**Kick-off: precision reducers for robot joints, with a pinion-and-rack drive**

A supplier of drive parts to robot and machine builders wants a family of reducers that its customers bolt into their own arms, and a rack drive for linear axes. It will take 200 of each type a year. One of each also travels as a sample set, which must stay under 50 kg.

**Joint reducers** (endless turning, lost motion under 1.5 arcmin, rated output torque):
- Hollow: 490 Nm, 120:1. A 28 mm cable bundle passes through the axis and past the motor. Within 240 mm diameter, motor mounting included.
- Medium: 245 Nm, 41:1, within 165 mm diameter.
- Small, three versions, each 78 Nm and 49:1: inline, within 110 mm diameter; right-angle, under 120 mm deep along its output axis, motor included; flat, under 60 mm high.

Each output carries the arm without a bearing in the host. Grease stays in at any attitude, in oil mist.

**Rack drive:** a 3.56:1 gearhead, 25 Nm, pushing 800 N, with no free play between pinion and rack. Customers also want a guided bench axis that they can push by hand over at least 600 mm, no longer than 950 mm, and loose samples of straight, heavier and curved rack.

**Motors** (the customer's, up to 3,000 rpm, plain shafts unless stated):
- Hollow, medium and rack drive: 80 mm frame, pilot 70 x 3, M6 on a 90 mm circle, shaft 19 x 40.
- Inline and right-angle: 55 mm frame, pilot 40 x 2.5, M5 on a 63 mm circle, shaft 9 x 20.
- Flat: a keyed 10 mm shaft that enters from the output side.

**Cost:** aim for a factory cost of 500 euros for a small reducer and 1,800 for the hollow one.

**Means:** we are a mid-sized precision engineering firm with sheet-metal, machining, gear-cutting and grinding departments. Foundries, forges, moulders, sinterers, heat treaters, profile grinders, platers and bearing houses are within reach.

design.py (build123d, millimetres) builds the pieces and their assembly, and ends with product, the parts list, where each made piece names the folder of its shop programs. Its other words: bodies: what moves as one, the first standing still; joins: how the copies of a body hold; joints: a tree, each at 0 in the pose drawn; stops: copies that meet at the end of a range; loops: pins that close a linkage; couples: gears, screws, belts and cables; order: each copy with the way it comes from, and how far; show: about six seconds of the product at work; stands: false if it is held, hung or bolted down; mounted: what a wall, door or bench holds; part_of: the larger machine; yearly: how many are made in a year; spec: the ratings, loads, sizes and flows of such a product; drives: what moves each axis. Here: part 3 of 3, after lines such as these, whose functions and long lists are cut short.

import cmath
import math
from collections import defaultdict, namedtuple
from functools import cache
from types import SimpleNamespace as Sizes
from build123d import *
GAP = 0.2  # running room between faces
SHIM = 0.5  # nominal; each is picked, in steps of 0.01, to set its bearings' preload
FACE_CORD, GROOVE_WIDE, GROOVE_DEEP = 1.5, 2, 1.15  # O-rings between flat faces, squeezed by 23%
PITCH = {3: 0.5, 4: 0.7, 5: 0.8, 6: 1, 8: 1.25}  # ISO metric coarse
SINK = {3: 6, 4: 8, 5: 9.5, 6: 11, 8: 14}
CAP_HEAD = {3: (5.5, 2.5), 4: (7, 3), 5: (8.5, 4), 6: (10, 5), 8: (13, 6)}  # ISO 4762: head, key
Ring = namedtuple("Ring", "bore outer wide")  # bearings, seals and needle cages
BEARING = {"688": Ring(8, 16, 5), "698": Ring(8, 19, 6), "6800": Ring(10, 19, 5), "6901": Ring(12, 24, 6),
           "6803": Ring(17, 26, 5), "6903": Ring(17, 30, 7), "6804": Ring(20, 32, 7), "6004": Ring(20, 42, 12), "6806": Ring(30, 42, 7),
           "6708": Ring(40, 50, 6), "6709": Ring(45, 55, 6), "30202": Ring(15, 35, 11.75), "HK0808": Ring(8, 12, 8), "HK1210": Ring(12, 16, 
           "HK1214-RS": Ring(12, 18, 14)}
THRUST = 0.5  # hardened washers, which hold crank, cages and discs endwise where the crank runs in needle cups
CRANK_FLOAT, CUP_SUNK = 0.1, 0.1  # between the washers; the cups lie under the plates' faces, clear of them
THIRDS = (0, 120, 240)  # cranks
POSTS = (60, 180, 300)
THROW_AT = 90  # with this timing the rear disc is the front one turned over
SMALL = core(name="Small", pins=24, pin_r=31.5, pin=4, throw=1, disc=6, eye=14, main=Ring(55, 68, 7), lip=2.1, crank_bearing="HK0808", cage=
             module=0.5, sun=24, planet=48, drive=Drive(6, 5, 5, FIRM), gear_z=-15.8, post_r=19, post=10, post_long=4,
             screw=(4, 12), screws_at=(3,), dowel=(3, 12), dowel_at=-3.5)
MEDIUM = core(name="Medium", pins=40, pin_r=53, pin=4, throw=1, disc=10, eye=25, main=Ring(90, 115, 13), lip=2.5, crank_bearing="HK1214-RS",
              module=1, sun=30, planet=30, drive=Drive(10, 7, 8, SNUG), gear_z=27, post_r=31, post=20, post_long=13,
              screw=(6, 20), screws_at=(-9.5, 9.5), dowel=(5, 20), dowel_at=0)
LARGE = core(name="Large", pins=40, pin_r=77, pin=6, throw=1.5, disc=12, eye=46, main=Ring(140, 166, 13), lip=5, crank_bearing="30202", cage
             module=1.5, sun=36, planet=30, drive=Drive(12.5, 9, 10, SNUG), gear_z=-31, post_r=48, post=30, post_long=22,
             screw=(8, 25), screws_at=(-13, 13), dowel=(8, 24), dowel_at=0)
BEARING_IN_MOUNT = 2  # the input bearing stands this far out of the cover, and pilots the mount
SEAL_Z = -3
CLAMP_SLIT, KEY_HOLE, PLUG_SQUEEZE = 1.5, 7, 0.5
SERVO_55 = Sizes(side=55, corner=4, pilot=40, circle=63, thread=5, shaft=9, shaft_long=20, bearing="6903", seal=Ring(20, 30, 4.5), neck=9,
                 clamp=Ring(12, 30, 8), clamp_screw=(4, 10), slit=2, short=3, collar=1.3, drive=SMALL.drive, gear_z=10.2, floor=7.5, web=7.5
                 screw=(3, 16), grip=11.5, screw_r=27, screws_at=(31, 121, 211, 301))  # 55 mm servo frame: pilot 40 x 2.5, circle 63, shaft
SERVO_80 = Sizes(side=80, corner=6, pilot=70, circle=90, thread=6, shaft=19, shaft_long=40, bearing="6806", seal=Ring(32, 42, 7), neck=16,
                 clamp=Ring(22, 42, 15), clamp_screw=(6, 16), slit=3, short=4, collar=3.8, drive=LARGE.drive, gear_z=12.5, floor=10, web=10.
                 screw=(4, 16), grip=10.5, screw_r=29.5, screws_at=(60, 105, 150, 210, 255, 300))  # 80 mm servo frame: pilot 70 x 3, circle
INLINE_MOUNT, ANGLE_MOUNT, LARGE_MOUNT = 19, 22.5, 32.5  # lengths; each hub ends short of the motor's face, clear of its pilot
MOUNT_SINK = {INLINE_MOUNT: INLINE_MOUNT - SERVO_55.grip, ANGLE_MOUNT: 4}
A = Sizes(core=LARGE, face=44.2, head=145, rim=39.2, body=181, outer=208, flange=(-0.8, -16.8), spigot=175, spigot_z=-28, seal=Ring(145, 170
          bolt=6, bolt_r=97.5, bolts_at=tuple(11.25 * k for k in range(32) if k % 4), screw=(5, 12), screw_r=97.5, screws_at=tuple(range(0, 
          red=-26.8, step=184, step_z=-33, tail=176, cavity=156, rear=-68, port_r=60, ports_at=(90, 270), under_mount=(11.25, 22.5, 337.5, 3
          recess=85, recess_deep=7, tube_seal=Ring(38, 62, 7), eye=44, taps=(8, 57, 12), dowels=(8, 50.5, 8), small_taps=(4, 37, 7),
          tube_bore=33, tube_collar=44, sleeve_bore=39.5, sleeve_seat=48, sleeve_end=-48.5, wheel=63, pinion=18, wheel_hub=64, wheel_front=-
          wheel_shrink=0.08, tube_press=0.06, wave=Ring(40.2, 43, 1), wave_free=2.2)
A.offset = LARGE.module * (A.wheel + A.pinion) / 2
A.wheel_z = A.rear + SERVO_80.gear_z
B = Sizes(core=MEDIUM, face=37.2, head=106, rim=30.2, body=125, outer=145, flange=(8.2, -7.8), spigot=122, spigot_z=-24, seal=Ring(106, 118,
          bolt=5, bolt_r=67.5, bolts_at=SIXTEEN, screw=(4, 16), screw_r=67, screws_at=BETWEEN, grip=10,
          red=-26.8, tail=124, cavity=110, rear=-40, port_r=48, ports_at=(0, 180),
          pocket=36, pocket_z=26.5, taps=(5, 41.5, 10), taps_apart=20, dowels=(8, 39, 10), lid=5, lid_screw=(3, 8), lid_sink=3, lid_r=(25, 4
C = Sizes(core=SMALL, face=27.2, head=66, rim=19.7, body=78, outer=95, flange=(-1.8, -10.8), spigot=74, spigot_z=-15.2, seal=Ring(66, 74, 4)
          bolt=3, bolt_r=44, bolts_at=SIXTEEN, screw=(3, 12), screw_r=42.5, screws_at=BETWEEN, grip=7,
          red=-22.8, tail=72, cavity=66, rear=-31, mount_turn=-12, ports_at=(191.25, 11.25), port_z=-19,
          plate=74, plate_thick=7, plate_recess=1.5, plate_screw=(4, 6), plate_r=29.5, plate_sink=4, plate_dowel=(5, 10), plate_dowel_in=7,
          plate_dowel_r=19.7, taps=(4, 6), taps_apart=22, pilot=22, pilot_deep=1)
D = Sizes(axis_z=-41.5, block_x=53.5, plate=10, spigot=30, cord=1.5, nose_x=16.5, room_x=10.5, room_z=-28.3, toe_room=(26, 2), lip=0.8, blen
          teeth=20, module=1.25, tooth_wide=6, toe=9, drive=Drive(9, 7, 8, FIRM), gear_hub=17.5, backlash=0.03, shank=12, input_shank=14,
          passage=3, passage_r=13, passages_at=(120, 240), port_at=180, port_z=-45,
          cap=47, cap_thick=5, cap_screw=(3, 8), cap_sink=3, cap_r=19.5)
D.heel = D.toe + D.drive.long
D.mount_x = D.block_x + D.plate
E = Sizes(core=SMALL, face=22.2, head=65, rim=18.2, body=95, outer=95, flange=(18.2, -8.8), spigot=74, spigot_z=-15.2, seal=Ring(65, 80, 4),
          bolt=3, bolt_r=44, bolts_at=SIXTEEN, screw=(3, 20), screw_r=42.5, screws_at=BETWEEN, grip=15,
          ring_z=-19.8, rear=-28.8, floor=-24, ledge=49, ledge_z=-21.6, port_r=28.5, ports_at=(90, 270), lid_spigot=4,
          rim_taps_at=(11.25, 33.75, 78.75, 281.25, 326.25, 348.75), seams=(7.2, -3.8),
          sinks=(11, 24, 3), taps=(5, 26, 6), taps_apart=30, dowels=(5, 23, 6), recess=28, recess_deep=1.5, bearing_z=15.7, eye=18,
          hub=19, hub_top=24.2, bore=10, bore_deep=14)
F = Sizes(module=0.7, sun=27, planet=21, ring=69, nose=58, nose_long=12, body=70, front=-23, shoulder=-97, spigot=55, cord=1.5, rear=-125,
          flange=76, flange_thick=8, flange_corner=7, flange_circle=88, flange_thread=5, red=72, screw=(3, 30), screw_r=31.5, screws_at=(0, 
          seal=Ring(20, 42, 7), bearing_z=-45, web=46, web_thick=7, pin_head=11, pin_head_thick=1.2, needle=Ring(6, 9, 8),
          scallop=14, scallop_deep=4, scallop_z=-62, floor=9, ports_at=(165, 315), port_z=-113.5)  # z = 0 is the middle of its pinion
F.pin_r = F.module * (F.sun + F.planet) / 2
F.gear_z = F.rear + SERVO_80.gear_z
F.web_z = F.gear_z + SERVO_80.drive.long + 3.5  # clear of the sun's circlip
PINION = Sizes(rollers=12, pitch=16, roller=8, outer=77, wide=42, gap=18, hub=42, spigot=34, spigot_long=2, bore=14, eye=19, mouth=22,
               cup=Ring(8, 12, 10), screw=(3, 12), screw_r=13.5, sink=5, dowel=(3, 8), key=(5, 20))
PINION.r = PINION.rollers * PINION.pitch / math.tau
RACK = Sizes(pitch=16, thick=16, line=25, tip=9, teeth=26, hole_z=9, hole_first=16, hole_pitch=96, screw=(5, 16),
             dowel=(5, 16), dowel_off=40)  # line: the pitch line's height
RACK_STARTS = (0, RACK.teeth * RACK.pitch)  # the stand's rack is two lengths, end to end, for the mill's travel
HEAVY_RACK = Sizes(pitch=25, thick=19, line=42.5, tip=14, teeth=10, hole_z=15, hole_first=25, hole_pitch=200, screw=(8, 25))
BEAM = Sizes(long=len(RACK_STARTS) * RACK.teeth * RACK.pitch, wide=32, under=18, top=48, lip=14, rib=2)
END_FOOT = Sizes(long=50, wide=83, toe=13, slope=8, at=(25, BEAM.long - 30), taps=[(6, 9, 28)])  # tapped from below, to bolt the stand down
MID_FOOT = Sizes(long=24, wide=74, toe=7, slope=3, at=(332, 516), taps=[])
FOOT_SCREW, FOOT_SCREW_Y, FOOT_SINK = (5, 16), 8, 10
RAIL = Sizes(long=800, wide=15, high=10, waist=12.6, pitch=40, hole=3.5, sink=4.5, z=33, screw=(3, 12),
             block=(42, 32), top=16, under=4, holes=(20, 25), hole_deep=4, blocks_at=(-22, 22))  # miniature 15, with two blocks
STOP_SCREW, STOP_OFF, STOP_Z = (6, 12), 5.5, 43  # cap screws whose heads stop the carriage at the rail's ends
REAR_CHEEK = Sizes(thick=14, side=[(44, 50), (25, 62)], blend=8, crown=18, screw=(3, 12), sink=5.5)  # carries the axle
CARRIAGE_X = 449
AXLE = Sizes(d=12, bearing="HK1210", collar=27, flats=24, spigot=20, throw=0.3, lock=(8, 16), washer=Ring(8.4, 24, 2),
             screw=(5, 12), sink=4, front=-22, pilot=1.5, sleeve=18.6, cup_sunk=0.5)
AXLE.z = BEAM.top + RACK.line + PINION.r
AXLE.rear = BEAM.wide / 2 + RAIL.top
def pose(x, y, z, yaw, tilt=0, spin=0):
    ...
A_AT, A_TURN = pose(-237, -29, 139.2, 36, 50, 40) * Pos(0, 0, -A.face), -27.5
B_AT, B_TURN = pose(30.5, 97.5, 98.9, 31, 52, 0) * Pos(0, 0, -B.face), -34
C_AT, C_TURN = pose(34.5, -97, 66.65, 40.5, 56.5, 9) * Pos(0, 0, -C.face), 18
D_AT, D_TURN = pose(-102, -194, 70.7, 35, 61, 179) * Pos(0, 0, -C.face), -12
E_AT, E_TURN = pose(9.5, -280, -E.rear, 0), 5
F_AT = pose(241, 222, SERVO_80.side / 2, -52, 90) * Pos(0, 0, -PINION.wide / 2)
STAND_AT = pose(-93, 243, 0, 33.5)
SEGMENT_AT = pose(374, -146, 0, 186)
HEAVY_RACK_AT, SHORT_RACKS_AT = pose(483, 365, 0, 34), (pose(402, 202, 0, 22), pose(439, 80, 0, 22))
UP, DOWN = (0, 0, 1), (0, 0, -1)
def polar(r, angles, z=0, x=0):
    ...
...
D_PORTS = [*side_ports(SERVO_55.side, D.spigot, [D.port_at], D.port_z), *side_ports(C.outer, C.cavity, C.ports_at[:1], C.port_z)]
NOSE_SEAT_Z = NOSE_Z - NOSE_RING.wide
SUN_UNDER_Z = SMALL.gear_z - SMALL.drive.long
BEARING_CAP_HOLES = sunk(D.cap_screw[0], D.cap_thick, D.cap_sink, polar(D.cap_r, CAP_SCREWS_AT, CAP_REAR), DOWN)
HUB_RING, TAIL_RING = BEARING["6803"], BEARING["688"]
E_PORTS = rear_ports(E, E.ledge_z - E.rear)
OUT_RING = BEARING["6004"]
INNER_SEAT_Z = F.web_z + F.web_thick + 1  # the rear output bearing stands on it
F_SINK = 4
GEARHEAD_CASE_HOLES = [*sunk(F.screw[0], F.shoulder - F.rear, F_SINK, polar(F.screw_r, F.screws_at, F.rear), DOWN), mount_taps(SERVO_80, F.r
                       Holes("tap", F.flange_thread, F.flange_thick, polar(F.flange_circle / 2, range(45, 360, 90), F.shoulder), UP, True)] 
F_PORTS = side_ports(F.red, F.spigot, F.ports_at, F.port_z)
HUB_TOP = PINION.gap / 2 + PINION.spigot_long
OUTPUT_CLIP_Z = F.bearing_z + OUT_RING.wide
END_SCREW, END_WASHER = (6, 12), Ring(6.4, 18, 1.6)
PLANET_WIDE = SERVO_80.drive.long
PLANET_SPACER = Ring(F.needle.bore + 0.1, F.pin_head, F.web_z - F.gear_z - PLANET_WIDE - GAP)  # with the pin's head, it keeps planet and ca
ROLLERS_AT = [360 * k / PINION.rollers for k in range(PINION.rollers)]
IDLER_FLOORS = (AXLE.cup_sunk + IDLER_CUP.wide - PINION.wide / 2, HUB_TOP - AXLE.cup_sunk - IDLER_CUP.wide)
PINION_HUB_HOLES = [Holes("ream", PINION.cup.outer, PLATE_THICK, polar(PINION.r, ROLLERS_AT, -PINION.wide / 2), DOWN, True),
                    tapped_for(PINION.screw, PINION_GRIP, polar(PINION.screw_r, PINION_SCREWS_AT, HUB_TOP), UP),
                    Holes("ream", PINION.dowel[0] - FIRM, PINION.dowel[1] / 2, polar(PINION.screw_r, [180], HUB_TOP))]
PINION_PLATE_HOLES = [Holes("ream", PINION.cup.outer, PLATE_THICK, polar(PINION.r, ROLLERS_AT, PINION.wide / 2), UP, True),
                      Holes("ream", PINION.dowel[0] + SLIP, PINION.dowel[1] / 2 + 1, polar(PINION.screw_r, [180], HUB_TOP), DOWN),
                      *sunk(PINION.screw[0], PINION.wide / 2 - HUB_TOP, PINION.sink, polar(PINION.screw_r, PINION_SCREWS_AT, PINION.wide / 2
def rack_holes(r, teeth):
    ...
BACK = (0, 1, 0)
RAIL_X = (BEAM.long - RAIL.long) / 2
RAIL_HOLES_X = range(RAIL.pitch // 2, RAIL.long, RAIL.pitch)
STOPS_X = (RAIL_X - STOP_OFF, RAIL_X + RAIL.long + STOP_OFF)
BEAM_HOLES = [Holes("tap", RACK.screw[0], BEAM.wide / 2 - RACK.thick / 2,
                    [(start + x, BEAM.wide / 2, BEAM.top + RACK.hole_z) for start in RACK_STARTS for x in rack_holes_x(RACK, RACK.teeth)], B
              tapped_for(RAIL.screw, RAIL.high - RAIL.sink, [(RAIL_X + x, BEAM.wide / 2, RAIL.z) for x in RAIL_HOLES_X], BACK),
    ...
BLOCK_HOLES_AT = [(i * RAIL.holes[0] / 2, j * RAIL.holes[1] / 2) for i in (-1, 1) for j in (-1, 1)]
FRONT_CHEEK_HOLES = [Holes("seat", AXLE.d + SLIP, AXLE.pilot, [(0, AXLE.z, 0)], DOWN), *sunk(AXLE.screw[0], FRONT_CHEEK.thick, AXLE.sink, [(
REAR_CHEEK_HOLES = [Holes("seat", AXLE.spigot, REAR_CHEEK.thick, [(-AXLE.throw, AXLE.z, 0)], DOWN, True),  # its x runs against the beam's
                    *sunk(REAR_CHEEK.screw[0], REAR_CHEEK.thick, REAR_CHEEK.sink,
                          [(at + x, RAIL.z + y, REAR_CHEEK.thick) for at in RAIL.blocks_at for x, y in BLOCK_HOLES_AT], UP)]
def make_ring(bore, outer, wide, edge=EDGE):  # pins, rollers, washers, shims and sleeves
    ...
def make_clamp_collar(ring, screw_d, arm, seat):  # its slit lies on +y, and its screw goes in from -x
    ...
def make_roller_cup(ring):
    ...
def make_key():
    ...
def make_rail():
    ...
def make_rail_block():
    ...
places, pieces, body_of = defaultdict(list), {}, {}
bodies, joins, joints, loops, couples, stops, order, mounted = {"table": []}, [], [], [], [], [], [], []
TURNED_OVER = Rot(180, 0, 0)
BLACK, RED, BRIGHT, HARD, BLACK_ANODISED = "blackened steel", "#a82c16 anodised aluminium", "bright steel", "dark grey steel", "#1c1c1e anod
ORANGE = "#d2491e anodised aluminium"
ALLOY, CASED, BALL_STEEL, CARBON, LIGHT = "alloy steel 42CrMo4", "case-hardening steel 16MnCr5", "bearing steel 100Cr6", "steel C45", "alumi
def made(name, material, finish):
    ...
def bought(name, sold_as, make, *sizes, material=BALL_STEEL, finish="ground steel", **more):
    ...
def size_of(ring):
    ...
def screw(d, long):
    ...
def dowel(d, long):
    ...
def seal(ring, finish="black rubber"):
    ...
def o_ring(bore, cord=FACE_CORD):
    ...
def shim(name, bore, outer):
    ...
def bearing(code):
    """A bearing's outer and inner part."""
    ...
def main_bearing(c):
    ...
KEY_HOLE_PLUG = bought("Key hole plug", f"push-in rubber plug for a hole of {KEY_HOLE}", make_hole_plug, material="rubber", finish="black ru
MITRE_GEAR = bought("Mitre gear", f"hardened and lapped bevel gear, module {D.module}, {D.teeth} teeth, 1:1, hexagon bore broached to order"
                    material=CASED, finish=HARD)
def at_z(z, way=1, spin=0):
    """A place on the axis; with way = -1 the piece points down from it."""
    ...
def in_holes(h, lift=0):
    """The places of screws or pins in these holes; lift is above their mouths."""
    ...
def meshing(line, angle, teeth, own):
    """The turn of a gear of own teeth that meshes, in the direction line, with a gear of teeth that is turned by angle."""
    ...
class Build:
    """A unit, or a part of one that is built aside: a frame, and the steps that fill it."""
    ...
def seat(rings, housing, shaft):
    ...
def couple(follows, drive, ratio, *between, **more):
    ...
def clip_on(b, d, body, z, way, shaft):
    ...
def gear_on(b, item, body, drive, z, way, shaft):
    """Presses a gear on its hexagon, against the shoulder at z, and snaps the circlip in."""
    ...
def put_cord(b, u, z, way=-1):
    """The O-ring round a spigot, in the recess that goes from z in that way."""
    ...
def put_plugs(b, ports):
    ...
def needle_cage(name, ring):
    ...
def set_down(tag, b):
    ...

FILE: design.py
def cycloid(tag, b, u, turned_by, housing, flange, centre=None, rings=()):
    """Builds a core from its output flange back, and gives its main copies; the body centre runs in the carrier, in rings: (bearing, z, way in)."""
    c, out, on = u.core, f"{tag} carrier", b.at(Rot(0, 0, turned_by))
    throw = THROW_AT - c.pins * turned_by
    cranks = [f"{tag} crank {k + 1}" for k in range(len(THIRDS))]
    discs = {1: f"{tag} front disc", -1: f"{tag} rear disc"}
    shafts = [on.at(Pos(p) * Rot(0, 0, throw)) for p in polar(c.crank_r, THIRDS)]
    cage = needle_cage(f"{c.name} needle cage", c.cage)
    washer = Ring(c.journal.bore + 0.1, c.cage.outer, THRUST)
    pin = bought(f"{c.name} ring pin", f"needle roller {c.pin} x {2 * c.disc}", make_ring, 0, c.pin, 2 * c.disc)
    middle = (c.disc + GAP) / 2

    def put_disc(side):
        return on.put(made(f"{c.name} disc", BALL_STEEL, BRIGHT), discs[side], Pos(xy(side * c.throw * turn(throw))) * at_z(side * middle, side), DOWN)

    def put_cages(side):
        for shaft, body in zip(shafts, cranks):
            shaft.put(cage, body, Pos(side * c.throw, 0, side * middle), DOWN)

    def put_cups(group, side, plate):
        for p in polar(c.crank_r, THIRDS):
            group.press_cup(c.crank_bearing, out, Pos(p) * at_z(side * (c.face + CUP_SUNK), side), (0, 0, -side), plate)

    def put_washers(side):
        if c.cups:
            item = bought(f"{c.name} thrust washer", f"hardened ground thrust washer {size_of(washer)}", make_ring, *washer, 0)
            on.put(item, out, [Pos(p) * at_z(side * c.half, side) for p in polar(c.crank_r, THIRDS)], DOWN)

    def put_tapers(side):
        return [shaft.put_bearing(bearing(c.crank_bearing), out, body, at_z(side * (c.half + c.journal.wide), -side), DOWN) for shaft, body in zip(shafts, cranks)]

    flange = on.put(flange, out)
    on.put(dowel(*c.dowel), out, [Pos(p) for p in on_posts(c, [c.dowel_at], -c.face - c.dowel[1] / 2)], DOWN, flange)
    front_main = on.put_bearing(main_bearing(c), "table", out, at_z(c.half), DOWN)
    front = put_cups(on, 1, flange) if c.cups else put_tapers(1)
    housing = b.put(housing, "table", way=DOWN)
    pins = b.put(pin, "table", [Pos(p) for p in polar(c.pin_r, pin_angles(c), -c.disc)], DOWN)
    put_washers(1)
    front_disc = put_disc(1)
    put_cages(1)
    crank_copies = [shaft.put(made(f"{c.name} crank", CASED, HARD), body, way=DOWN) for shaft, body in zip(shafts, cranks)]
    put_cages(-1)
    put_disc(-1)
    put_washers(-1)
    rear_main = on.put_bearing(main_bearing(c), "table", out, at_z(-c.half, -1), DOWN)
    on.put(shim(f"{c.name} preload shim", c.main.bore, c.abut), out, at_z(-c.back, -1), DOWN)
    plate = on.aside()
    hold = plate.put(made(f"{c.name} hold plate", ALLOY, BRIGHT), out)
    if c.cups:
        put_cups(plate, -1, hold)
    else:
        plate.put(shim("Crank shim", 25, c.journal.outer), out, [Pos(p) for p in polar(c.crank_r, THIRDS, -c.half - c.journal.wide - SHIM)])
        for tapers, holder in ((front, flange), (put_tapers(-1), hold)):
            for pair, name in zip(tapers, crank_copies):
                seat(pair, holder, name)
    on.put_group(f"{tag} hold plate", plate, DOWN)
    on.put(screw(*c.screw), out, [Pos(p) * TURNED_OVER for p in on_posts(c, c.screws_at, -c.face - hold_grip(c))], DOWN)
    inner = [b.put_bearing(bearing(code), out, centre, at_z(z), way) for code, z, way in rings]
    planets = [gear_on(shaft, made(f"{c.name} planet", CASED, HARD), body, c.drive, c.gear_z, crank_way(c), name) for shaft, body, name in zip(shafts, cranks, crank_copies)]
    b.put(seal(u.seal, BRIGHT if u is E else "black rubber"), "table", at_z(seal_floor(u)), UP, housing)  # the drum's seal has a steel case

    seat(front_main, housing, flange)
    seat(rear_main, housing, hold)
    b.hinge(f"{tag} output", "table", out)
    for k, (shaft, body) in enumerate(zip(shafts, cranks)):
        shaft.hinge(body, out, body)
        for side, name in discs.items():
            eccentric = (side * c.throw, 0, side * middle)
            if k == 0:
                shaft.hinge(name, body, name, eccentric)
            else:
                loops.append({"between": [name, body], "at": shaft.point(eccentric), "axis": b.way()})
    loaded = pins[round((throw + turned_by) * c.pins / 360) % c.pins]
    couple(f"{tag} output", cranks[0], -1 / c.pins, front_disc, loaded)
    return Sizes(c=c, on=on, out=out, flange=flange, housing=housing, hold=hold, planets=planets, cranks=cranks, inner=inner,
                 sun_turn=turned_by + meshing(0, throw, c.planet, c.sun))


def reduction(c):
    """Turns of the sun for one of the carrier."""
    return 1 + c.pins * c.planet / c.sun


def sun_drives(k, joint, sun):
    """Couples the three planets to the sun, whose joint is on the housing."""
    for crank_body, planet in zip(k.cranks, k.planets):
        couple(crank_body, joint, -k.c.pins / reduction(k.c), planet, sun)


def cover_screws(b, u):
    b.put(screw(*u.screw), "table", [Pos(p) * TURNED_OVER for p in polar(u.screw_r, u.screws_at, u.flange[1] - u.grip)], DOWN)


def input_group(b, m, body, shaft_item):
    """An input shaft with its bearing and circlip, built aside."""
    group, ring = b.aside(), BEARING[m.bearing]
    shaft = group.put(shaft_item, body)
    rings = group.put_bearing(bearing(m.bearing), "table", body, at_z(-BEARING_IN_MOUNT), UP)
    clip_on(group, ring.bore, body, ring.wide - BEARING_IN_MOUNT, 1, shaft)
    return group, shaft, rings


def motor_mount(b, m, item, long, shaft, size=None):
    """Closes an input with its mount and seal, and puts the clamp collar on the shaft's hub."""
    b.put(o_ring(m.o_ring), "table", at_z(-GROOVE_DEEP / 2), DOWN)
    name = b.put(item, "table", way=DOWN)
    b.put(seal(m.seal), "table", at_z(SEAL_Z, -1), DOWN, name)
    head = MOUNT_SINK[long] - long if long in MOUNT_SINK else -m.web
    b.put(screw(*size or m.screw), "table", [Pos(p) * TURNED_OVER for p in polar(m.screw_r, m.screws_at, head)], DOWN)
    clamp, d, arm, hole = b.at(at_z(clamp_z(m, long))).aside(), m.clamp_screw[0], clamp_arm(m), key_hole(m, long)
    thread = {"male": False, "d": d, "pitch": PITCH[d], "from": (CLAMP_SLIT / 2, arm, 0), "to": (m.clamp_screw[1] - clamp_seat(m) + 2 * PITCH[d], arm, 0)}
    collar = clamp.put(bought(f"Clamp collar {m.clamp.bore}", f"slit clamp collar {size_of(m.clamp)}, M{d}", make_clamp_collar, m.clamp, d, arm, clamp_seat(m),
                              material=CARBON, finish=BLACK, threads=[thread]), body_of[shaft])
    clamp.put(screw(*m.clamp_screw), body_of[shaft], Location(Plane(origin=(-clamp_seat(m), arm, 0), z_dir=hole.way)), hole.way)
    b.put_group(f"{body_of[shaft]} clamp", clamp, DOWN)
    joins.append([collar, shaft, "clamp"])
    b.put(KEY_HOLE_PLUG, "table", in_holes(hole), hole.way, name)
    return name


def large_input(tag, b, cover, spin, wheel=None):
    """The 80 mm servo input of A, B and F; gives the gear that it carries, or else its shaft."""
    m, body = SERVO_80, f"{tag} input"
    group, shaft, rings = input_group(b.at(Rot(0, 0, spin)), m, body, made("Large input shaft", ALLOY, BRIGHT))
    wheel = wheel and gear_on(group, wheel, body, m.drive, m.gear_z, 1, shaft)
    b.put_group(f"{tag} input shaft", group, DOWN)
    seat(rings, cover, shaft)
    name = motor_mount(b, m, made("Large motor mount", LIGHT, BLACK_ANODISED), LARGE_MOUNT, shaft)
    mounted.extend([name] * (tag != "A"))
    b.hinge(body, "table", body)
    return wheel or shaft


def hollow_reducer():
    b, body = Build(A_AT), "A centre gear"
    k = cycloid("A", b, A, A_TURN, made("Large housing", ALLOY, BLACK), made("Large output flange", ALLOY, BRIGHT), body, [("6709", LARGE.rear, DOWN)])
    sun = b.at(Rot(0, 0, k.sun_turn))
    sleeve = sun.put(made("Centre gear", CASED, HARD), body, way=DOWN)
    wheel = sun.put(made("Centre wheel", CASED, HARD), body, way=DOWN, press=sleeve)
    rear = b.put_bearing(bearing("6708"), body, "table", at_z(A.wheel_z), DOWN)
    put_cord(b, A, A.flange[1])
    back = b.aside()
    cover = back.put(made("Large cover", LIGHT, RED), "table")
    back.put(made("Centre tube", CARBON, BLACK), "table", press=cover)
    back.put(bought("Wave spring", f"wave spring washer {A.wave.outer} x {A.wave.bore}, free height {A.wave_free}, 60 N", make_ring, *A.wave, 0,
                    material="spring steel", finish=BRIGHT), "table", at_z(WAVE_Z))
    b.put_group("A cover", back, DOWN)
    cover_screws(b, A)
    b.put(seal(A.tube_seal), k.out, at_z(A_SEAL_Z), UP, k.flange)
    pinion = large_input("A", b.at(Pos(A.offset, 0, A.rear)), cover, meshing(180, k.sun_turn, A.wheel, A.pinion), made("Motor pinion", CASED, HARD))
    put_plugs(b, A_PORTS)
    seat(k.inner[0], k.hold, sleeve)
    joins.append([rear[0], wheel, "press"])
    b.hinge(body, "table", body)
    sun_drives(k, body, sleeve)
    couple(body, "A input", -A.pinion / A.wheel, wheel, pinion)
    mounted.append(cover)
    set_down("A", b)


def medium_reducer():  # sealed bearings shut its core; the gears in its face run in grease under a lid
    b, body = Build(B_AT), "B input"
    k = cycloid("B", b, B, B_TURN, made("Medium housing", ALLOY, BLACK), made("Medium output flange", ALLOY, BRIGHT), body, [("6804", B_SEAT_Z, UP)])
    sun = b.put(made("Medium sun shaft", CASED, HARD), body, Rot(0, 0, k.sun_turn))
    put_cord(b, B, B.flange[1])
    cover = b.put(made("Medium cover", LIGHT, RED), "table", way=DOWN)
    cover_screws(b, B)
    joins.append([large_input("B", b.at(at_z(B.rear)), cover, k.sun_turn), sun, "press"])
    k.on.put(made("Medium lid", ALLOY, BRIGHT), k.out)
    k.on.put(screw(*B.lid_screw), k.out, in_holes(B_LID_HOLES[1], -B.lid_sink))
    put_plugs(b, B_PORTS)
    seat(k.inner[0], k.flange, sun)
    sun_drives(k, body, sun)
    set_down("B", b)


def small_core(tag, b, turned_by, cover, ports):
    """What C and D share, up to their covers, red on C and orange on D."""
    k = cycloid(tag, b, C, turned_by, made("Small housing", ALLOY, BLACK), made("Small carrier", ALLOY, BRIGHT))
    dowels = k.on.put(dowel(*C.plate_dowel), k.out, in_holes(C_CARRIER_HOLES[-1], -C_CARRIER_HOLES[-1].deep), UP, k.flange)
    plate = k.on.put(made("Output plate", ALLOY, BRIGHT), k.out)
    joins.extend([name, plate, "press"] for name in dowels)
    k.on.put(screw(*C.plate_screw), k.out, [Pos(p) for p in polar(C.plate_r, POSTS, PLATE_Z + PLATE_GRIP)])
    put_cord(b, C, C.flange[1])
    k.cover = cover(k)
    cover_screws(b, C)
    put_plugs(b, ports)
    return k


SMALL_SUN = made("Small sun", CASED, HARD)


def inline_reducer():
    b, body = Build(C_AT), "C input"
    k = small_core("C", b, C_TURN, lambda k: b.put(made("Inline cover", LIGHT, RED), "table", way=DOWN), C_PORTS)
    rear = b.at(at_z(C.rear))
    group, shaft, rings = input_group(rear.at(Rot(0, 0, k.sun_turn)), SERVO_55, body, made("Inline input shaft", ALLOY, BRIGHT))
    sun = gear_on(group, SMALL_SUN, body, SMALL.drive, SERVO_55.gear_z, 1, shaft)
    b.put_group("C input shaft", group, DOWN)
    seat(rings, k.cover, shaft)
    motor_mount(rear.at(Rot(0, 0, C.mount_turn)), SERVO_55, made("Inline motor mount", LIGHT, BLACK_ANODISED), INLINE_MOUNT, shaft)
    mounted.append(k.cover)
    b.hinge(body, "table", body)
    sun_drives(k, body, sun)
    set_down("C", b)


def angle_reducer():
    b, body = Build(D_AT), "D sun"

    def case_with_sun(k):
        case, inner = b.aside(), b.at(Rot(0, 0, k.sun_turn)).aside()
        name = case.put(made("Angle case", LIGHT, ORANGE), "table")
        shaft = inner.put(made("Angle sun shaft", ALLOY, BRIGHT), body)
        k.bevel = inner.put(MITRE_GEAR, body, at_z(D.axis_z, -1), DOWN, shaft)
        lower = inner.put_bearing(bearing("698"), "table", body, at_z(HEEL_Z, -1), DOWN)
        seat(inner.put_bearing(bearing("6800"), "table", body, at_z(UPPER_SEAT_Z), UP), name, shaft)
        k.sun = gear_on(inner, SMALL_SUN, body, SMALL.drive, SUN_UNDER_Z, 1, shaft)
        bevel_shim, rear = shim("Bevel shim", shoulder(UPPER_RING), UPPER_RING.outer), b.aside()
        case.put(bevel_shim, "table", at_z(UPPER_LIP_Z, -1), DOWN)
        case.put_group("D sun shaft", inner, DOWN)
        put_cord(case, D, BLOCK_REAR, 1)
        seat(lower, rear.put(made("Bearing cap", LIGHT, ORANGE), "table"), shaft)
        rear.put(bevel_shim, "table", at_z(CAP_SEAT_Z))
        case.put_group("D bearing cap", rear, DOWN)
        case.put(screw(*D.cap_screw), "table", in_holes(BEARING_CAP_HOLES[-1], -D.cap_sink), DOWN)
        b.put_group("D case", case, DOWN)
        return name

    k = small_core("D", b, D_TURN, case_with_sun, D_PORTS)
    side = b.at(SIDE_INPUT)
    spin = 180 / D.teeth - k.sun_turn  # a tooth in the other's gap
    group, shaft, rings = input_group(side.at(Rot(0, 0, spin)), SERVO_55, "D input", made("Angle input shaft", ALLOY, BRIGHT))
    block = group.put(made("Bearing block", LIGHT, BLACK_ANODISED), "table", Rot(0, 0, -spin))
    seat(rings, block, shaft)
    seat(group.put_bearing(bearing("6901"), "table", "D input", at_z(NOSE_SEAT_Z), UP), block, shaft)
    bevel = group.put(MITRE_GEAR, "D input", at_z(D.mount_x, -1), press=shaft)
    clip_on(group, D.drive.tip, "D input", D.mount_x - D.toe, 1, shaft)
    side.put(o_ring(SERVO_55.o_ring), "table", at_z(D.plate + GROOVE_DEEP / 2), DOWN)
    side.put_group("D input shaft", group, DOWN)
    motor_mount(side, SERVO_55, made("Angle motor mount", LIGHT, BLACK_ANODISED), ANGLE_MOUNT, shaft, D.mount_screw)
    b.hinge(body, "table", body)
    side.hinge("D input", "table", "D input")
    sun_drives(k, body, k.sun)
    couple(body, "D input", -1, k.bevel, bevel)
    mounted.append(k.cover)
    set_down("D", b)


def drum_reducer():
    b, body = Build(E_AT), "E input"
    k = cycloid("E", b, E, E_TURN, made("Drum housing", ALLOY, BLACK), made("Drum output flange", ALLOY, BRIGHT), body,
                [("688", SMALL.rear, DOWN), ("6803", E.bearing_z, UP)])
    spun = b.at(Rot(0, 0, k.sun_turn))
    shaft = spun.put(made("Drum input shaft", ALLOY, HARD), body)
    spun.put(shim("Sun shim", TAIL_RING.bore, 10), body, at_z(SMALL.rear, -1), DOWN)  # holds the shaft against a pull on its hub
    sun = gear_on(spun, SMALL_SUN, body, SMALL.drive, SMALL.gear_z, -1, shaft)
    put_cord(b, E, E.flange[1])
    b.put(made("Base ring", LIGHT, RED), "table", way=DOWN)
    put_cord(b, E, E.ring_z, 1)
    mounted.append(b.put(made("Base lid", LIGHT, RED), "table", way=DOWN))
    cover_screws(b, E)
    put_plugs(b, E_PORTS)
    seat(k.inner[0], k.hold, shaft)
    seat(k.inner[1], k.flange, shaft)
    b.hinge(body, "table", body)
    sun_drives(k, body, sun)
    set_down("E", b)


def roller_pinion(b, body, hub_name):
    """Builds a roller pinion aside; gives the group, its hub and its rollers."""
    group, ring = b.aside(), polar(PINION.r, ROLLERS_AT)
    cup = bought("Roller bearing", f"drawn cup needle bearing, closed end, BK {size_of(PINION.cup)}", make_roller_cup, PINION.cup, finish="grey steel")
    long, depth = PINION.wide - 3, PINION.wide / 2 - 0.5
    hub = group.put(made(hub_name, "aluminium 7075-T6", RED), body)
    group.put(dowel(*PINION.dowel), body, in_holes(PINION_HUB_HOLES[-1], -PINION.dowel[1] / 2), UP, hub)
    plate = group.put(made("Pinion plate", "aluminium 7075-T6", RED), body)
    group.put(screw(*PINION.screw), body, in_holes(PINION_PLATE_HOLES[-1], -PINION.sink))
    group.put(cup, body, [Pos(p) * at_z(-depth) for p in ring], DOWN, hub)
    rollers = group.put(bought("Roller", f"hardened ground roller {PINION.roller} x {long}", make_ring, 0, PINION.roller, long), body, [Pos(p) * at_z(-long / 2) for p in ring])
    group.put(cup, body, [Pos(p) * at_z(depth, -1) for p in ring], UP, plate)
    return group, hub, rollers

def gearhead():
    b, out = Build(F_AT), "F carrier"
    carrier_group = b.aside()
    shaft = carrier_group.put(made("Gearhead shaft", ALLOY, BRIGHT), out)
    cage = needle_cage("Planet needle cage", F.needle)
    spacer = bought("Planet spacer", f"hardened ground spacer ring {size_of(PLANET_SPACER)}", make_ring, *PLANET_SPACER, 0)
    planets = []
    for k, (angle, p) in enumerate(zip(THIRDS, polar(F.pin_r, THIRDS))):
        body, spin = f"F planet {k + 1}", angle * (1 - F.ring / F.planet)
        carrier_group.put(spacer, out, Pos(p) * at_z(F.web_z, -1), DOWN)
        planets.append(carrier_group.put(made("Gearhead planet", CASED, HARD), body, Pos(p) * at_z(F.gear_z, 1, spin), DOWN))
        carrier_group.put(cage, body, Pos(p) * at_z(F.gear_z + PLANET_WIDE / 2), DOWN)
        carrier_group.put(made("Planet pin", BALL_STEEL, BRIGHT), out, Pos(p), DOWN, shaft)
        b.hinge(body, out, body, (*p[:2], F.gear_z + PLANET_WIDE / 2))
    inner = carrier_group.put_bearing(bearing("6004"), "table", out, at_z(INNER_SEAT_Z), UP)
    body = b.put(made("Gearhead body", ALLOY, BLACK), "table")
    b.put_group("F planets", carrier_group, DOWN)
    seat(inner, body, shaft)
    seat(b.put_bearing(bearing("6004"), "table", out, at_z(F.bearing_z), UP), body, shaft)
    clip_on(b, OUT_RING.bore, out, OUTPUT_CLIP_Z, 1, shaft)
    b.put(seal(F.seal), "table", at_z(F.front - 0.5 - F.seal.wide), UP, body)
    put_cord(b, F, F.shoulder)
    case = b.put(made("Gearhead case", LIGHT, "#8e1c28 anodised aluminium"), "table", way=DOWN)
    b.put(screw(*F.screw), "table", in_holes(GEARHEAD_CASE_HOLES[1], -F_SINK), DOWN)
    sun = large_input("F", b.at(at_z(F.rear)), case, meshing(0, 0, F.planet, F.sun), made("Gearhead sun", CASED, HARD))
    put_plugs(b, F_PORTS)
    b.put(bought("Key", "parallel key DIN 6885 A {0} x {0} x {1}".format(*PINION.key), make_key, material=CARBON), out, Pos(), (1, 0, 0), shaft)
    b.put_group("F pinion", roller_pinion(b, out, "Pinion hub")[0], UP)
    b.put(bought("End washer", f"large washer ISO 7093 M{END_SCREW[0]}", make_ring, *END_WASHER, material=CARBON, finish=BLACK), out, at_z(HUB_TOP))
    b.put(screw(*END_SCREW), out, at_z(HUB_TOP + END_WASHER.wide))
    b.hinge("F output", "table", out)
    roll = -F.ring / F.planet
    couple("F planet 1", "F output", roll, planets[0], body)
    couple("F input", "F planet 1", (1 + F.ring / F.sun) / roll, sun, planets[0])
    for k in (1, 2):
        couple(f"F planet {k + 1}", "F output", roll, planets[k], body)
    set_down("F", b)


ON_EDGE = Rot(90, 0, 0)


def rack_stand():
    b = Build(STAND_AT)
    beam = b.put(made("Beam", LIGHT, BLACK_ANODISED), "table")
    for name, f in (("End foot", END_FOOT), ("Middle foot", MID_FOOT)):
        mounted.extend(b.put(made(name, LIGHT, BLACK_ANODISED), "table", [Pos(x, 0, 0) for x in f.at], DOWN))
    b.put(screw(*FOOT_SCREW), "table", in_holes(BEAM_HOLES[3], BEAM.under - FOOT_SINK), DOWN)
    on_rack = b.at(Pos(0, RACK.thick / 2, BEAM.top) * ON_EDGE)
    sinks = rack_holes(RACK, RACK.teeth)[-1]
    for start in RACK_STARTS:
        long_rack = on_rack.put(made("Long rack", CARBON, BLACK), "table", Pos(start, 0, 0))
        on_rack.put(screw(*RACK.screw), "table", [Pos(start, 0, 0) * place for place in in_holes(sinks, -sinks.deep)])
    b.put(dowel(*RACK.dowel), "table", in_holes(BEAM_HOLES[4], -RACK.dowel[1]), BACK, beam)
    on_rail, sold_as = b.at(Pos(RAIL_X, BEAM.wide / 2, RAIL.z) * Rot(-90, 0, 0)), f"profile rail with two carriages, miniature 15, {RAIL.long} long"
    d, reach = REAR_CHEEK.screw[0], RAIL.blocks_at[-1] + RAIL.block[0] / 2
    taps = [{"male": False, "d": d, "pitch": PITCH[d], "from": (x, y, RAIL.top), "to": (x, y, RAIL.top - RAIL.hole_deep - 0.5)} for x, y in BLOCK_HOLES_AT]
    rail = on_rail.copy(bought("Guide rail", sold_as, make_rail), "table", Pos())
    blocks = [on_rail.copy(bought("Guide block", sold_as, make_rail_block, threads=taps), "carriage", Pos(CARRIAGE_X + x - RAIL_X, 0, 0)) for x in RAIL.blocks_at]
    on_rail.step([rail, *blocks], UP)
    for covered in (False, True):
        on_rail.put(screw(*RAIL.screw), "table", [Pos(x, 0, RAIL.high - RAIL.sink) for x in RAIL_HOLES_X if (abs(RAIL_X + x - CARRIAGE_X) < reach + SINK[d]) == covered])
    b.steps[-1]["aside"] = {name: b.way((3 * RAIL.pitch, 0, 0)) for name in blocks}  # the blocks are pushed off the screws that they cover
    ends = b.put(screw(*STOP_SCREW), "table", in_holes(BEAM_HOLES[2]), BACK)

    on_axle = b.at(Pos(CARRIAGE_X, 0, AXLE.z) * Rot(-90, 0, 0))  # its z points to the rear
    spin = 90 + math.degrees((CARRIAGE_X % RACK.pitch) / PINION.r)  # a roller over each gap
    group, hub, rollers = roller_pinion(on_axle.at(at_z(0, -1, spin)), "rack pinion", "Idler hub")
    for z, way in zip(IDLER_FLOORS, (-1, 1)):
        group.press_cup(AXLE.bearing, "rack pinion", at_z(z, way), (0, 0, way), hub)
    b.put_group("stand's pinion", group, UP)
    on_axle.put(made("Axle", CASED, BRIGHT), "carriage")
    sleeve = Ring(AXLE.d + 0.1, AXLE.sleeve, -AXLE.front - HUB_TOP - GAP)
    on_axle.put(bought("Axle sleeve", f"spacer sleeve {size_of(sleeve)}", make_ring, *sleeve, 0, material=CARBON, finish=BLACK), "carriage", at_z(AXLE.front), DOWN)
    for name, y, yaw, size, sinks in (("Rear cheek", AXLE.rear, 180, REAR_CHEEK.screw, REAR_CHEEK_HOLES[-1]), ("Front cheek", AXLE.front, 0, AXLE.screw, FRONT_CHEEK_HOLES[-1])):
        on_cheek = b.at(pose(CARRIAGE_X, y, 0, yaw, 90))
        on_cheek.put(made(name, LIGHT, BLACK_ANODISED), "carriage")
        on_cheek.put(screw(*size), "carriage", in_holes(sinks, -sinks.deep))
    on_spigot = on_axle.at(Pos(AXLE.throw, 0, AXLE.rear + REAR_CHEEK.thick))
    on_spigot.put(bought("Axle washer", f"large washer ISO 7093 M{AXLE.lock[0]}", make_ring, *AXLE.washer, material=CARBON, finish=BLACK), "carriage")
    on_spigot.put(screw(*AXLE.lock), "carriage", at_z(AXLE.washer.wide))

    clear = reach + CAP_HEAD[STOP_SCREW[0]][0] / 2
    travel = [STOPS_X[0] + clear - CARRIAGE_X, STOPS_X[1] - clear - CARRIAGE_X]
    joints.append({"name": "rack travel", "type": "slide", "on": "table", "moves": "carriage", "at": b.point((CARRIAGE_X, BEAM.wide / 2 + RAIL.high / 2, RAIL.z)),
                   "axis": b.way((1, 0, 0)), "range": travel})
    stops.extend({"joint": "rack travel", "at": at, "between": [block, end]} for at, block, end in zip(travel, blocks, ends))
    on_axle.hinge("rack pinion", "carriage", "rack pinion")
    couple("rack pinion", "rack travel", math.degrees(1 / PINION.r), rollers[0], long_rack)
    set_down("stand", b)


def loose_racks():
    b = Build(Pos(), order)
    mounted.append(b.put(made("Curved rack", CARBON, BLACK), "table", SEGMENT_AT))
    mounted.append(b.put(made("Heavy rack", CARBON, BLACK), "table", HEAVY_RACK_AT * Pos(0, HEAVY_RACK.thick / 2, 0) * ON_EDGE))
    mounted.extend(b.put(made("Short rack", CARBON, BLACK), "table", [at * Pos(0, RACK.thick / 2, 0) * ON_EDGE for at in SHORT_RACKS_AT]))


hollow_reducer()
medium_reducer()
inline_reducer()
angle_reducer()
drum_reducer()
gearhead()
rack_stand()
loose_racks()

RATED, RATED_THRUST = {"A": 490, "B": 245, "C": 78, "D": 78, "E": 78, "F": 25}, 800
SHOWN_TURN = 90
RATIOS = {"A input": reduction(LARGE) * A.wheel / A.pinion, "B input": reduction(MEDIUM), **{f"{tag} input": reduction(SMALL) for tag in "CDE"}}


def copies(name):
    return [place * pieces[name].make() for place in places[name]]


if __name__ == "__main__":
    assembly = Compound(children=[
        *copies("Large output flange"),  # Large output flange
        *copies("Dowel 8x24"),  # Dowel 8x24
        *copies("Large main bearing outer ring"),  # Large main bearing outer ring
        *copies("Large main bearing inner ring"),  # Large main bearing inner ring
        *copies("Bearing 30202 outer ring"),  # Bearing 30202 outer ring
        *copies("Bearing 30202 inner ring"),  # Bearing 30202 inner ring
        *copies("Large housing"),  # Large housing
        *copies("Large ring pin"),  # Large ring pin
        *copies("Large disc"),  # Large disc
        *copies("Large needle cage"),  # Large needle cage
        *copies("Large crank"),  # Large crank
        *copies("Large preload shim"),  # Large preload shim
        *copies("Large hold plate"),  # Large hold plate
        *copies("Crank shim"),  # Crank shim
        *copies("Screw M8x25"),  # Screw M8x25
        *copies("Bearing 6709 outer ring"),  # Bearing 6709 outer ring
        *copies("Bearing 6709 inner ring"),  # Bearing 6709 inner ring
        *copies("Large planet"),  # Large planet
        *copies("Circlip 10"),  # Circlip 10
        *copies("Shaft seal 145x170"),  # Shaft seal 145x170
        *copies("Centre gear"),  # Centre gear
        *copies("Centre wheel"),  # Centre wheel
        *copies("Bearing 6708 outer ring"),  # Bearing 6708 outer ring
        *copies("Bearing 6708 inner ring"),  # Bearing 6708 inner ring
        *copies("O-ring 175"),  # O-ring 175
        *copies("Large cover"),  # Large cover
        *copies("Centre tube"),  # Centre tube
        *copies("Wave spring"),  # Wave spring
        *copies("Screw M5x12"),  # Screw M5x12
        *copies("Shaft seal 38x62"),  # Shaft seal 38x62
        *copies("Large input shaft"),  # Large input shaft
        *copies("Bearing 6806 outer ring"),  # Bearing 6806 outer ring
        *copies("Bearing 6806 inner ring"),  # Bearing 6806 inner ring
        *copies("Circlip 30"),  # Circlip 30
        *copies("Motor pinion"),  # Motor pinion
        *copies("O-ring 47"),  # O-ring 47
        *copies("Large motor mount"),  # Large motor mount
        *copies("Shaft seal 32x42"),  # Shaft seal 32x42
        *copies("Screw M4x16"),  # Screw M4x16
        *copies("Clamp collar 22"),  # Clamp collar 22
        *copies("Screw M6x16"),  # Screw M6x16
        *copies("Key hole plug"),  # Key hole plug
        *copies("Grease plug"),  # Grease plug
        *copies("Medium output flange"),  # Medium output flange
        *copies("Dowel 5x20"),  # Dowel 5x20
        *copies("Medium main bearing outer ring"),  # Medium main bearing outer ring
        *copies("Medium main bearing inner ring"),  # Medium main bearing inner ring
        *copies("Bearing HK1214-RS cup"),  # Bearing HK1214-RS cup
        *copies("Bearing HK1214-RS needles"),  # Bearing HK1214-RS needles
        *copies("Medium housing"),  # Medium housing
        *copies("Medium ring pin"),  # Medium ring pin
        *copies("Medium thrust washer"),  # Medium thrust washer
        *copies("Medium disc"),  # Medium disc
        *copies("Medium needle cage"),  # Medium needle cage
        *copies("Medium crank"),  # Medium crank
        *copies("Medium preload shim"),  # Medium preload shim
        *copies("Medium hold plate"),  # Medium hold plate
        *copies("Screw M6x20"),  # Screw M6x20
        *copies("Bearing 6804 outer ring"),  # Bearing 6804 outer ring
        *copies("Bearing 6804 inner ring"),  # Bearing 6804 inner ring
        *copies("Medium planet"),  # Medium planet
        *copies("Circlip 8"),  # Circlip 8
        *copies("Shaft seal 106x118"),  # Shaft seal 106x118
        *copies("Medium sun shaft"),  # Medium sun shaft
        *copies("O-ring 122"),  # O-ring 122
        *copies("Medium cover"),  # Medium cover
        *copies("Medium lid"),  # Medium lid
        *copies("Screw M3x8"),  # Screw M3x8
        *copies("Small carrier"),  # Small carrier
        *copies("Dowel 3x12"),  # Dowel 3x12
        *copies("Small main bearing outer ring"),  # Small main bearing outer ring
        *copies("Small main bearing inner ring"),  # Small main bearing inner ring
        *copies("Bearing HK0808 cup"),  # Bearing HK0808 cup
        *copies("Bearing HK0808 needles"),  # Bearing HK0808 needles
        *copies("Small housing"),  # Small housing
        *copies("Small ring pin"),  # Small ring pin
        *copies("Small thrust washer"),  # Small thrust washer
        *copies("Small disc"),  # Small disc
        *copies("Small needle cage"),  # Small needle cage
        *copies("Small crank"),  # Small crank
        *copies("Small preload shim"),  # Small preload shim
        *copies("Small hold plate"),  # Small hold plate
        *copies("Screw M4x12"),  # Screw M4x12
        *copies("Small planet"),  # Small planet
        *copies("Circlip 5"),  # Circlip 5
        *copies("Shaft seal 66x74"),  # Shaft seal 66x74
        *copies("Dowel 5x10"),  # Dowel 5x10
        *copies("Output plate"),  # Output plate
        *copies("Screw M4x6"),  # Screw M4x6
        *copies("O-ring 74"),  # O-ring 74
        *copies("Inline cover"),  # Inline cover
        *copies("Screw M3x12"),  # Screw M3x12
        *copies("Inline input shaft"),  # Inline input shaft
        *copies("Bearing 6903 outer ring"),  # Bearing 6903 outer ring
        *copies("Bearing 6903 inner ring"),  # Bearing 6903 inner ring
        *copies("Circlip 17"),  # Circlip 17
        *copies("Small sun"),  # Small sun
        *copies("O-ring 35"),  # O-ring 35
        *copies("Inline motor mount"),  # Inline motor mount
        *copies("Shaft seal 20x30"),  # Shaft seal 20x30
        *copies("Screw M3x16"),  # Screw M3x16
        *copies("Clamp collar 12"),  # Clamp collar 12
        *copies("Screw M4x10"),  # Screw M4x10
        *copies("Angle case"),  # Angle case
        *copies("Angle sun shaft"),  # Angle sun shaft
        *copies("Mitre gear"),  # Mitre gear
        *copies("Bearing 698 outer ring"),  # Bearing 698 outer ring
        *copies("Bearing 698 inner ring"),  # Bearing 698 inner ring
        *copies("Bearing 6800 outer ring"),  # Bearing 6800 outer ring
        *copies("Bearing 6800 inner ring"),  # Bearing 6800 inner ring
        *copies("Bevel shim"),  # Bevel shim
        *copies("O-ring 30"),  # O-ring 30
        *copies("Bearing cap"),  # Bearing cap
        *copies("Angle input shaft"),  # Angle input shaft
        *copies("Bearing block"),  # Bearing block
        *copies("Bearing 6901 outer ring"),  # Bearing 6901 outer ring
        *copies("Bearing 6901 inner ring"),  # Bearing 6901 inner ring
        *copies("Angle motor mount"),  # Angle motor mount
        *copies("Screw M3x35"),  # Screw M3x35
        *copies("Drum output flange"),  # Drum output flange
        *copies("Drum housing"),  # Drum housing
        *copies("Bearing 688 outer ring"),  # Bearing 688 outer ring
        *copies("Bearing 688 inner ring"),  # Bearing 688 inner ring
        *copies("Bearing 6803 outer ring"),  # Bearing 6803 outer ring
        *copies("Bearing 6803 inner ring"),  # Bearing 6803 inner ring
        *copies("Shaft seal 65x80"),  # Shaft seal 65x80
        *copies("Drum input shaft"),  # Drum input shaft
        *copies("Sun shim"),  # Sun shim
        *copies("Base ring"),  # Base ring
        *copies("Base lid"),  # Base lid
        *copies("Screw M3x20"),  # Screw M3x20
        *copies("Gearhead shaft"),  # Gearhead shaft
        *copies("Planet spacer"),  # Planet spacer
        *copies("Gearhead planet"),  # Gearhead planet
        *copies("Planet needle cage"),  # Planet needle cage
        *copies("Planet pin"),  # Planet pin
        *copies("Bearing 6004 outer ring"),  # Bearing 6004 outer ring
        *copies("Bearing 6004 inner ring"),  # Bearing 6004 inner ring
        *copies("Gearhead body"),  # Gearhead body
        *copies("Circlip 20"),  # Circlip 20
        *copies("Shaft seal 20x42"),  # Shaft seal 20x42
        *copies("O-ring 55"),  # O-ring 55
        *copies("Gearhead case"),  # Gearhead case
        *copies("Screw M3x30"),  # Screw M3x30
        *copies("Gearhead sun"),  # Gearhead sun
        *copies("Key"),  # Key
        *copies("Pinion hub"),  # Pinion hub
        *copies("Dowel 3x8"),  # Dowel 3x8
        *copies("Pinion plate"),  # Pinion plate
        *copies("Roller bearing"),  # Roller bearing
        *copies("Roller"),  # Roller
        *copies("End washer"),  # End washer
        *copies("Screw M6x12"),  # Screw M6x12
        *copies("Beam"),  # Beam
        *copies("End foot"),  # End foot
        *copies("Middle foot"),  # Middle foot
        *copies("Screw M5x16"),  # Screw M5x16
        *copies("Long rack"),  # Long rack
        *copies("Dowel 5x16"),  # Dowel 5x16
        *copies("Guide rail"),  # Guide rail
        *copies("Guide block"),  # Guide block
        *copies("Idler hub"),  # Idler hub
        *copies("Bearing HK1210 cup"),  # Bearing HK1210 cup
        *copies("Bearing HK1210 needles"),  # Bearing HK1210 needles
        *copies("Axle"),  # Axle
        *copies("Axle sleeve"),  # Axle sleeve
        *copies("Rear cheek"),  # Rear cheek
        *copies("Front cheek"),  # Front cheek
        *copies("Axle washer"),  # Axle washer
        *copies("Screw M8x16"),  # Screw M8x16
        *copies("Curved rack"),  # Curved rack
        *copies("Heavy rack"),  # Heavy rack
        *copies("Short rack"),  # Short rack
    ])

product = {
    "name": "Precision reducers for robot joints, with roller pinions and racks",
    "yearly": 200,  # of each type
    "pieces": {name: item.entry for name, item in pieces.items()},
    "bodies": bodies, "joins": joins, "joints": joints, "loops": loops, "couples": couples, "stops": stops, "order": order,
    "drives": [],  # sold without motors
    "stands": False, "mounted": mounted, "part_of": "robot",
    "show": [{"move": {**{name: SHOWN_TURN * ratio for name, ratio in RATIOS.items()}, "F output": 360, "rack travel": 260}, "seconds": 3},
             {"move": {**{name: 0 for name in RATIOS}, "F output": 0, "rack travel": -360}, "seconds": 3}],
    "spec": {"grams": 43300,
             "loads": [*[{"joint": f"{tag} output", "newton_metres": torque} for tag, torque in RATED.items()], {"joint": "rack travel", "newtons": RATED_THRUST}],
             "mates": [[name, f"PCD {m.circle}"] for name, m in (("Large motor mount-1", SERVO_80), ("Inline motor mount-1", SERVO_55), ("Angle motor mount-1", SERVO_55))]},
}
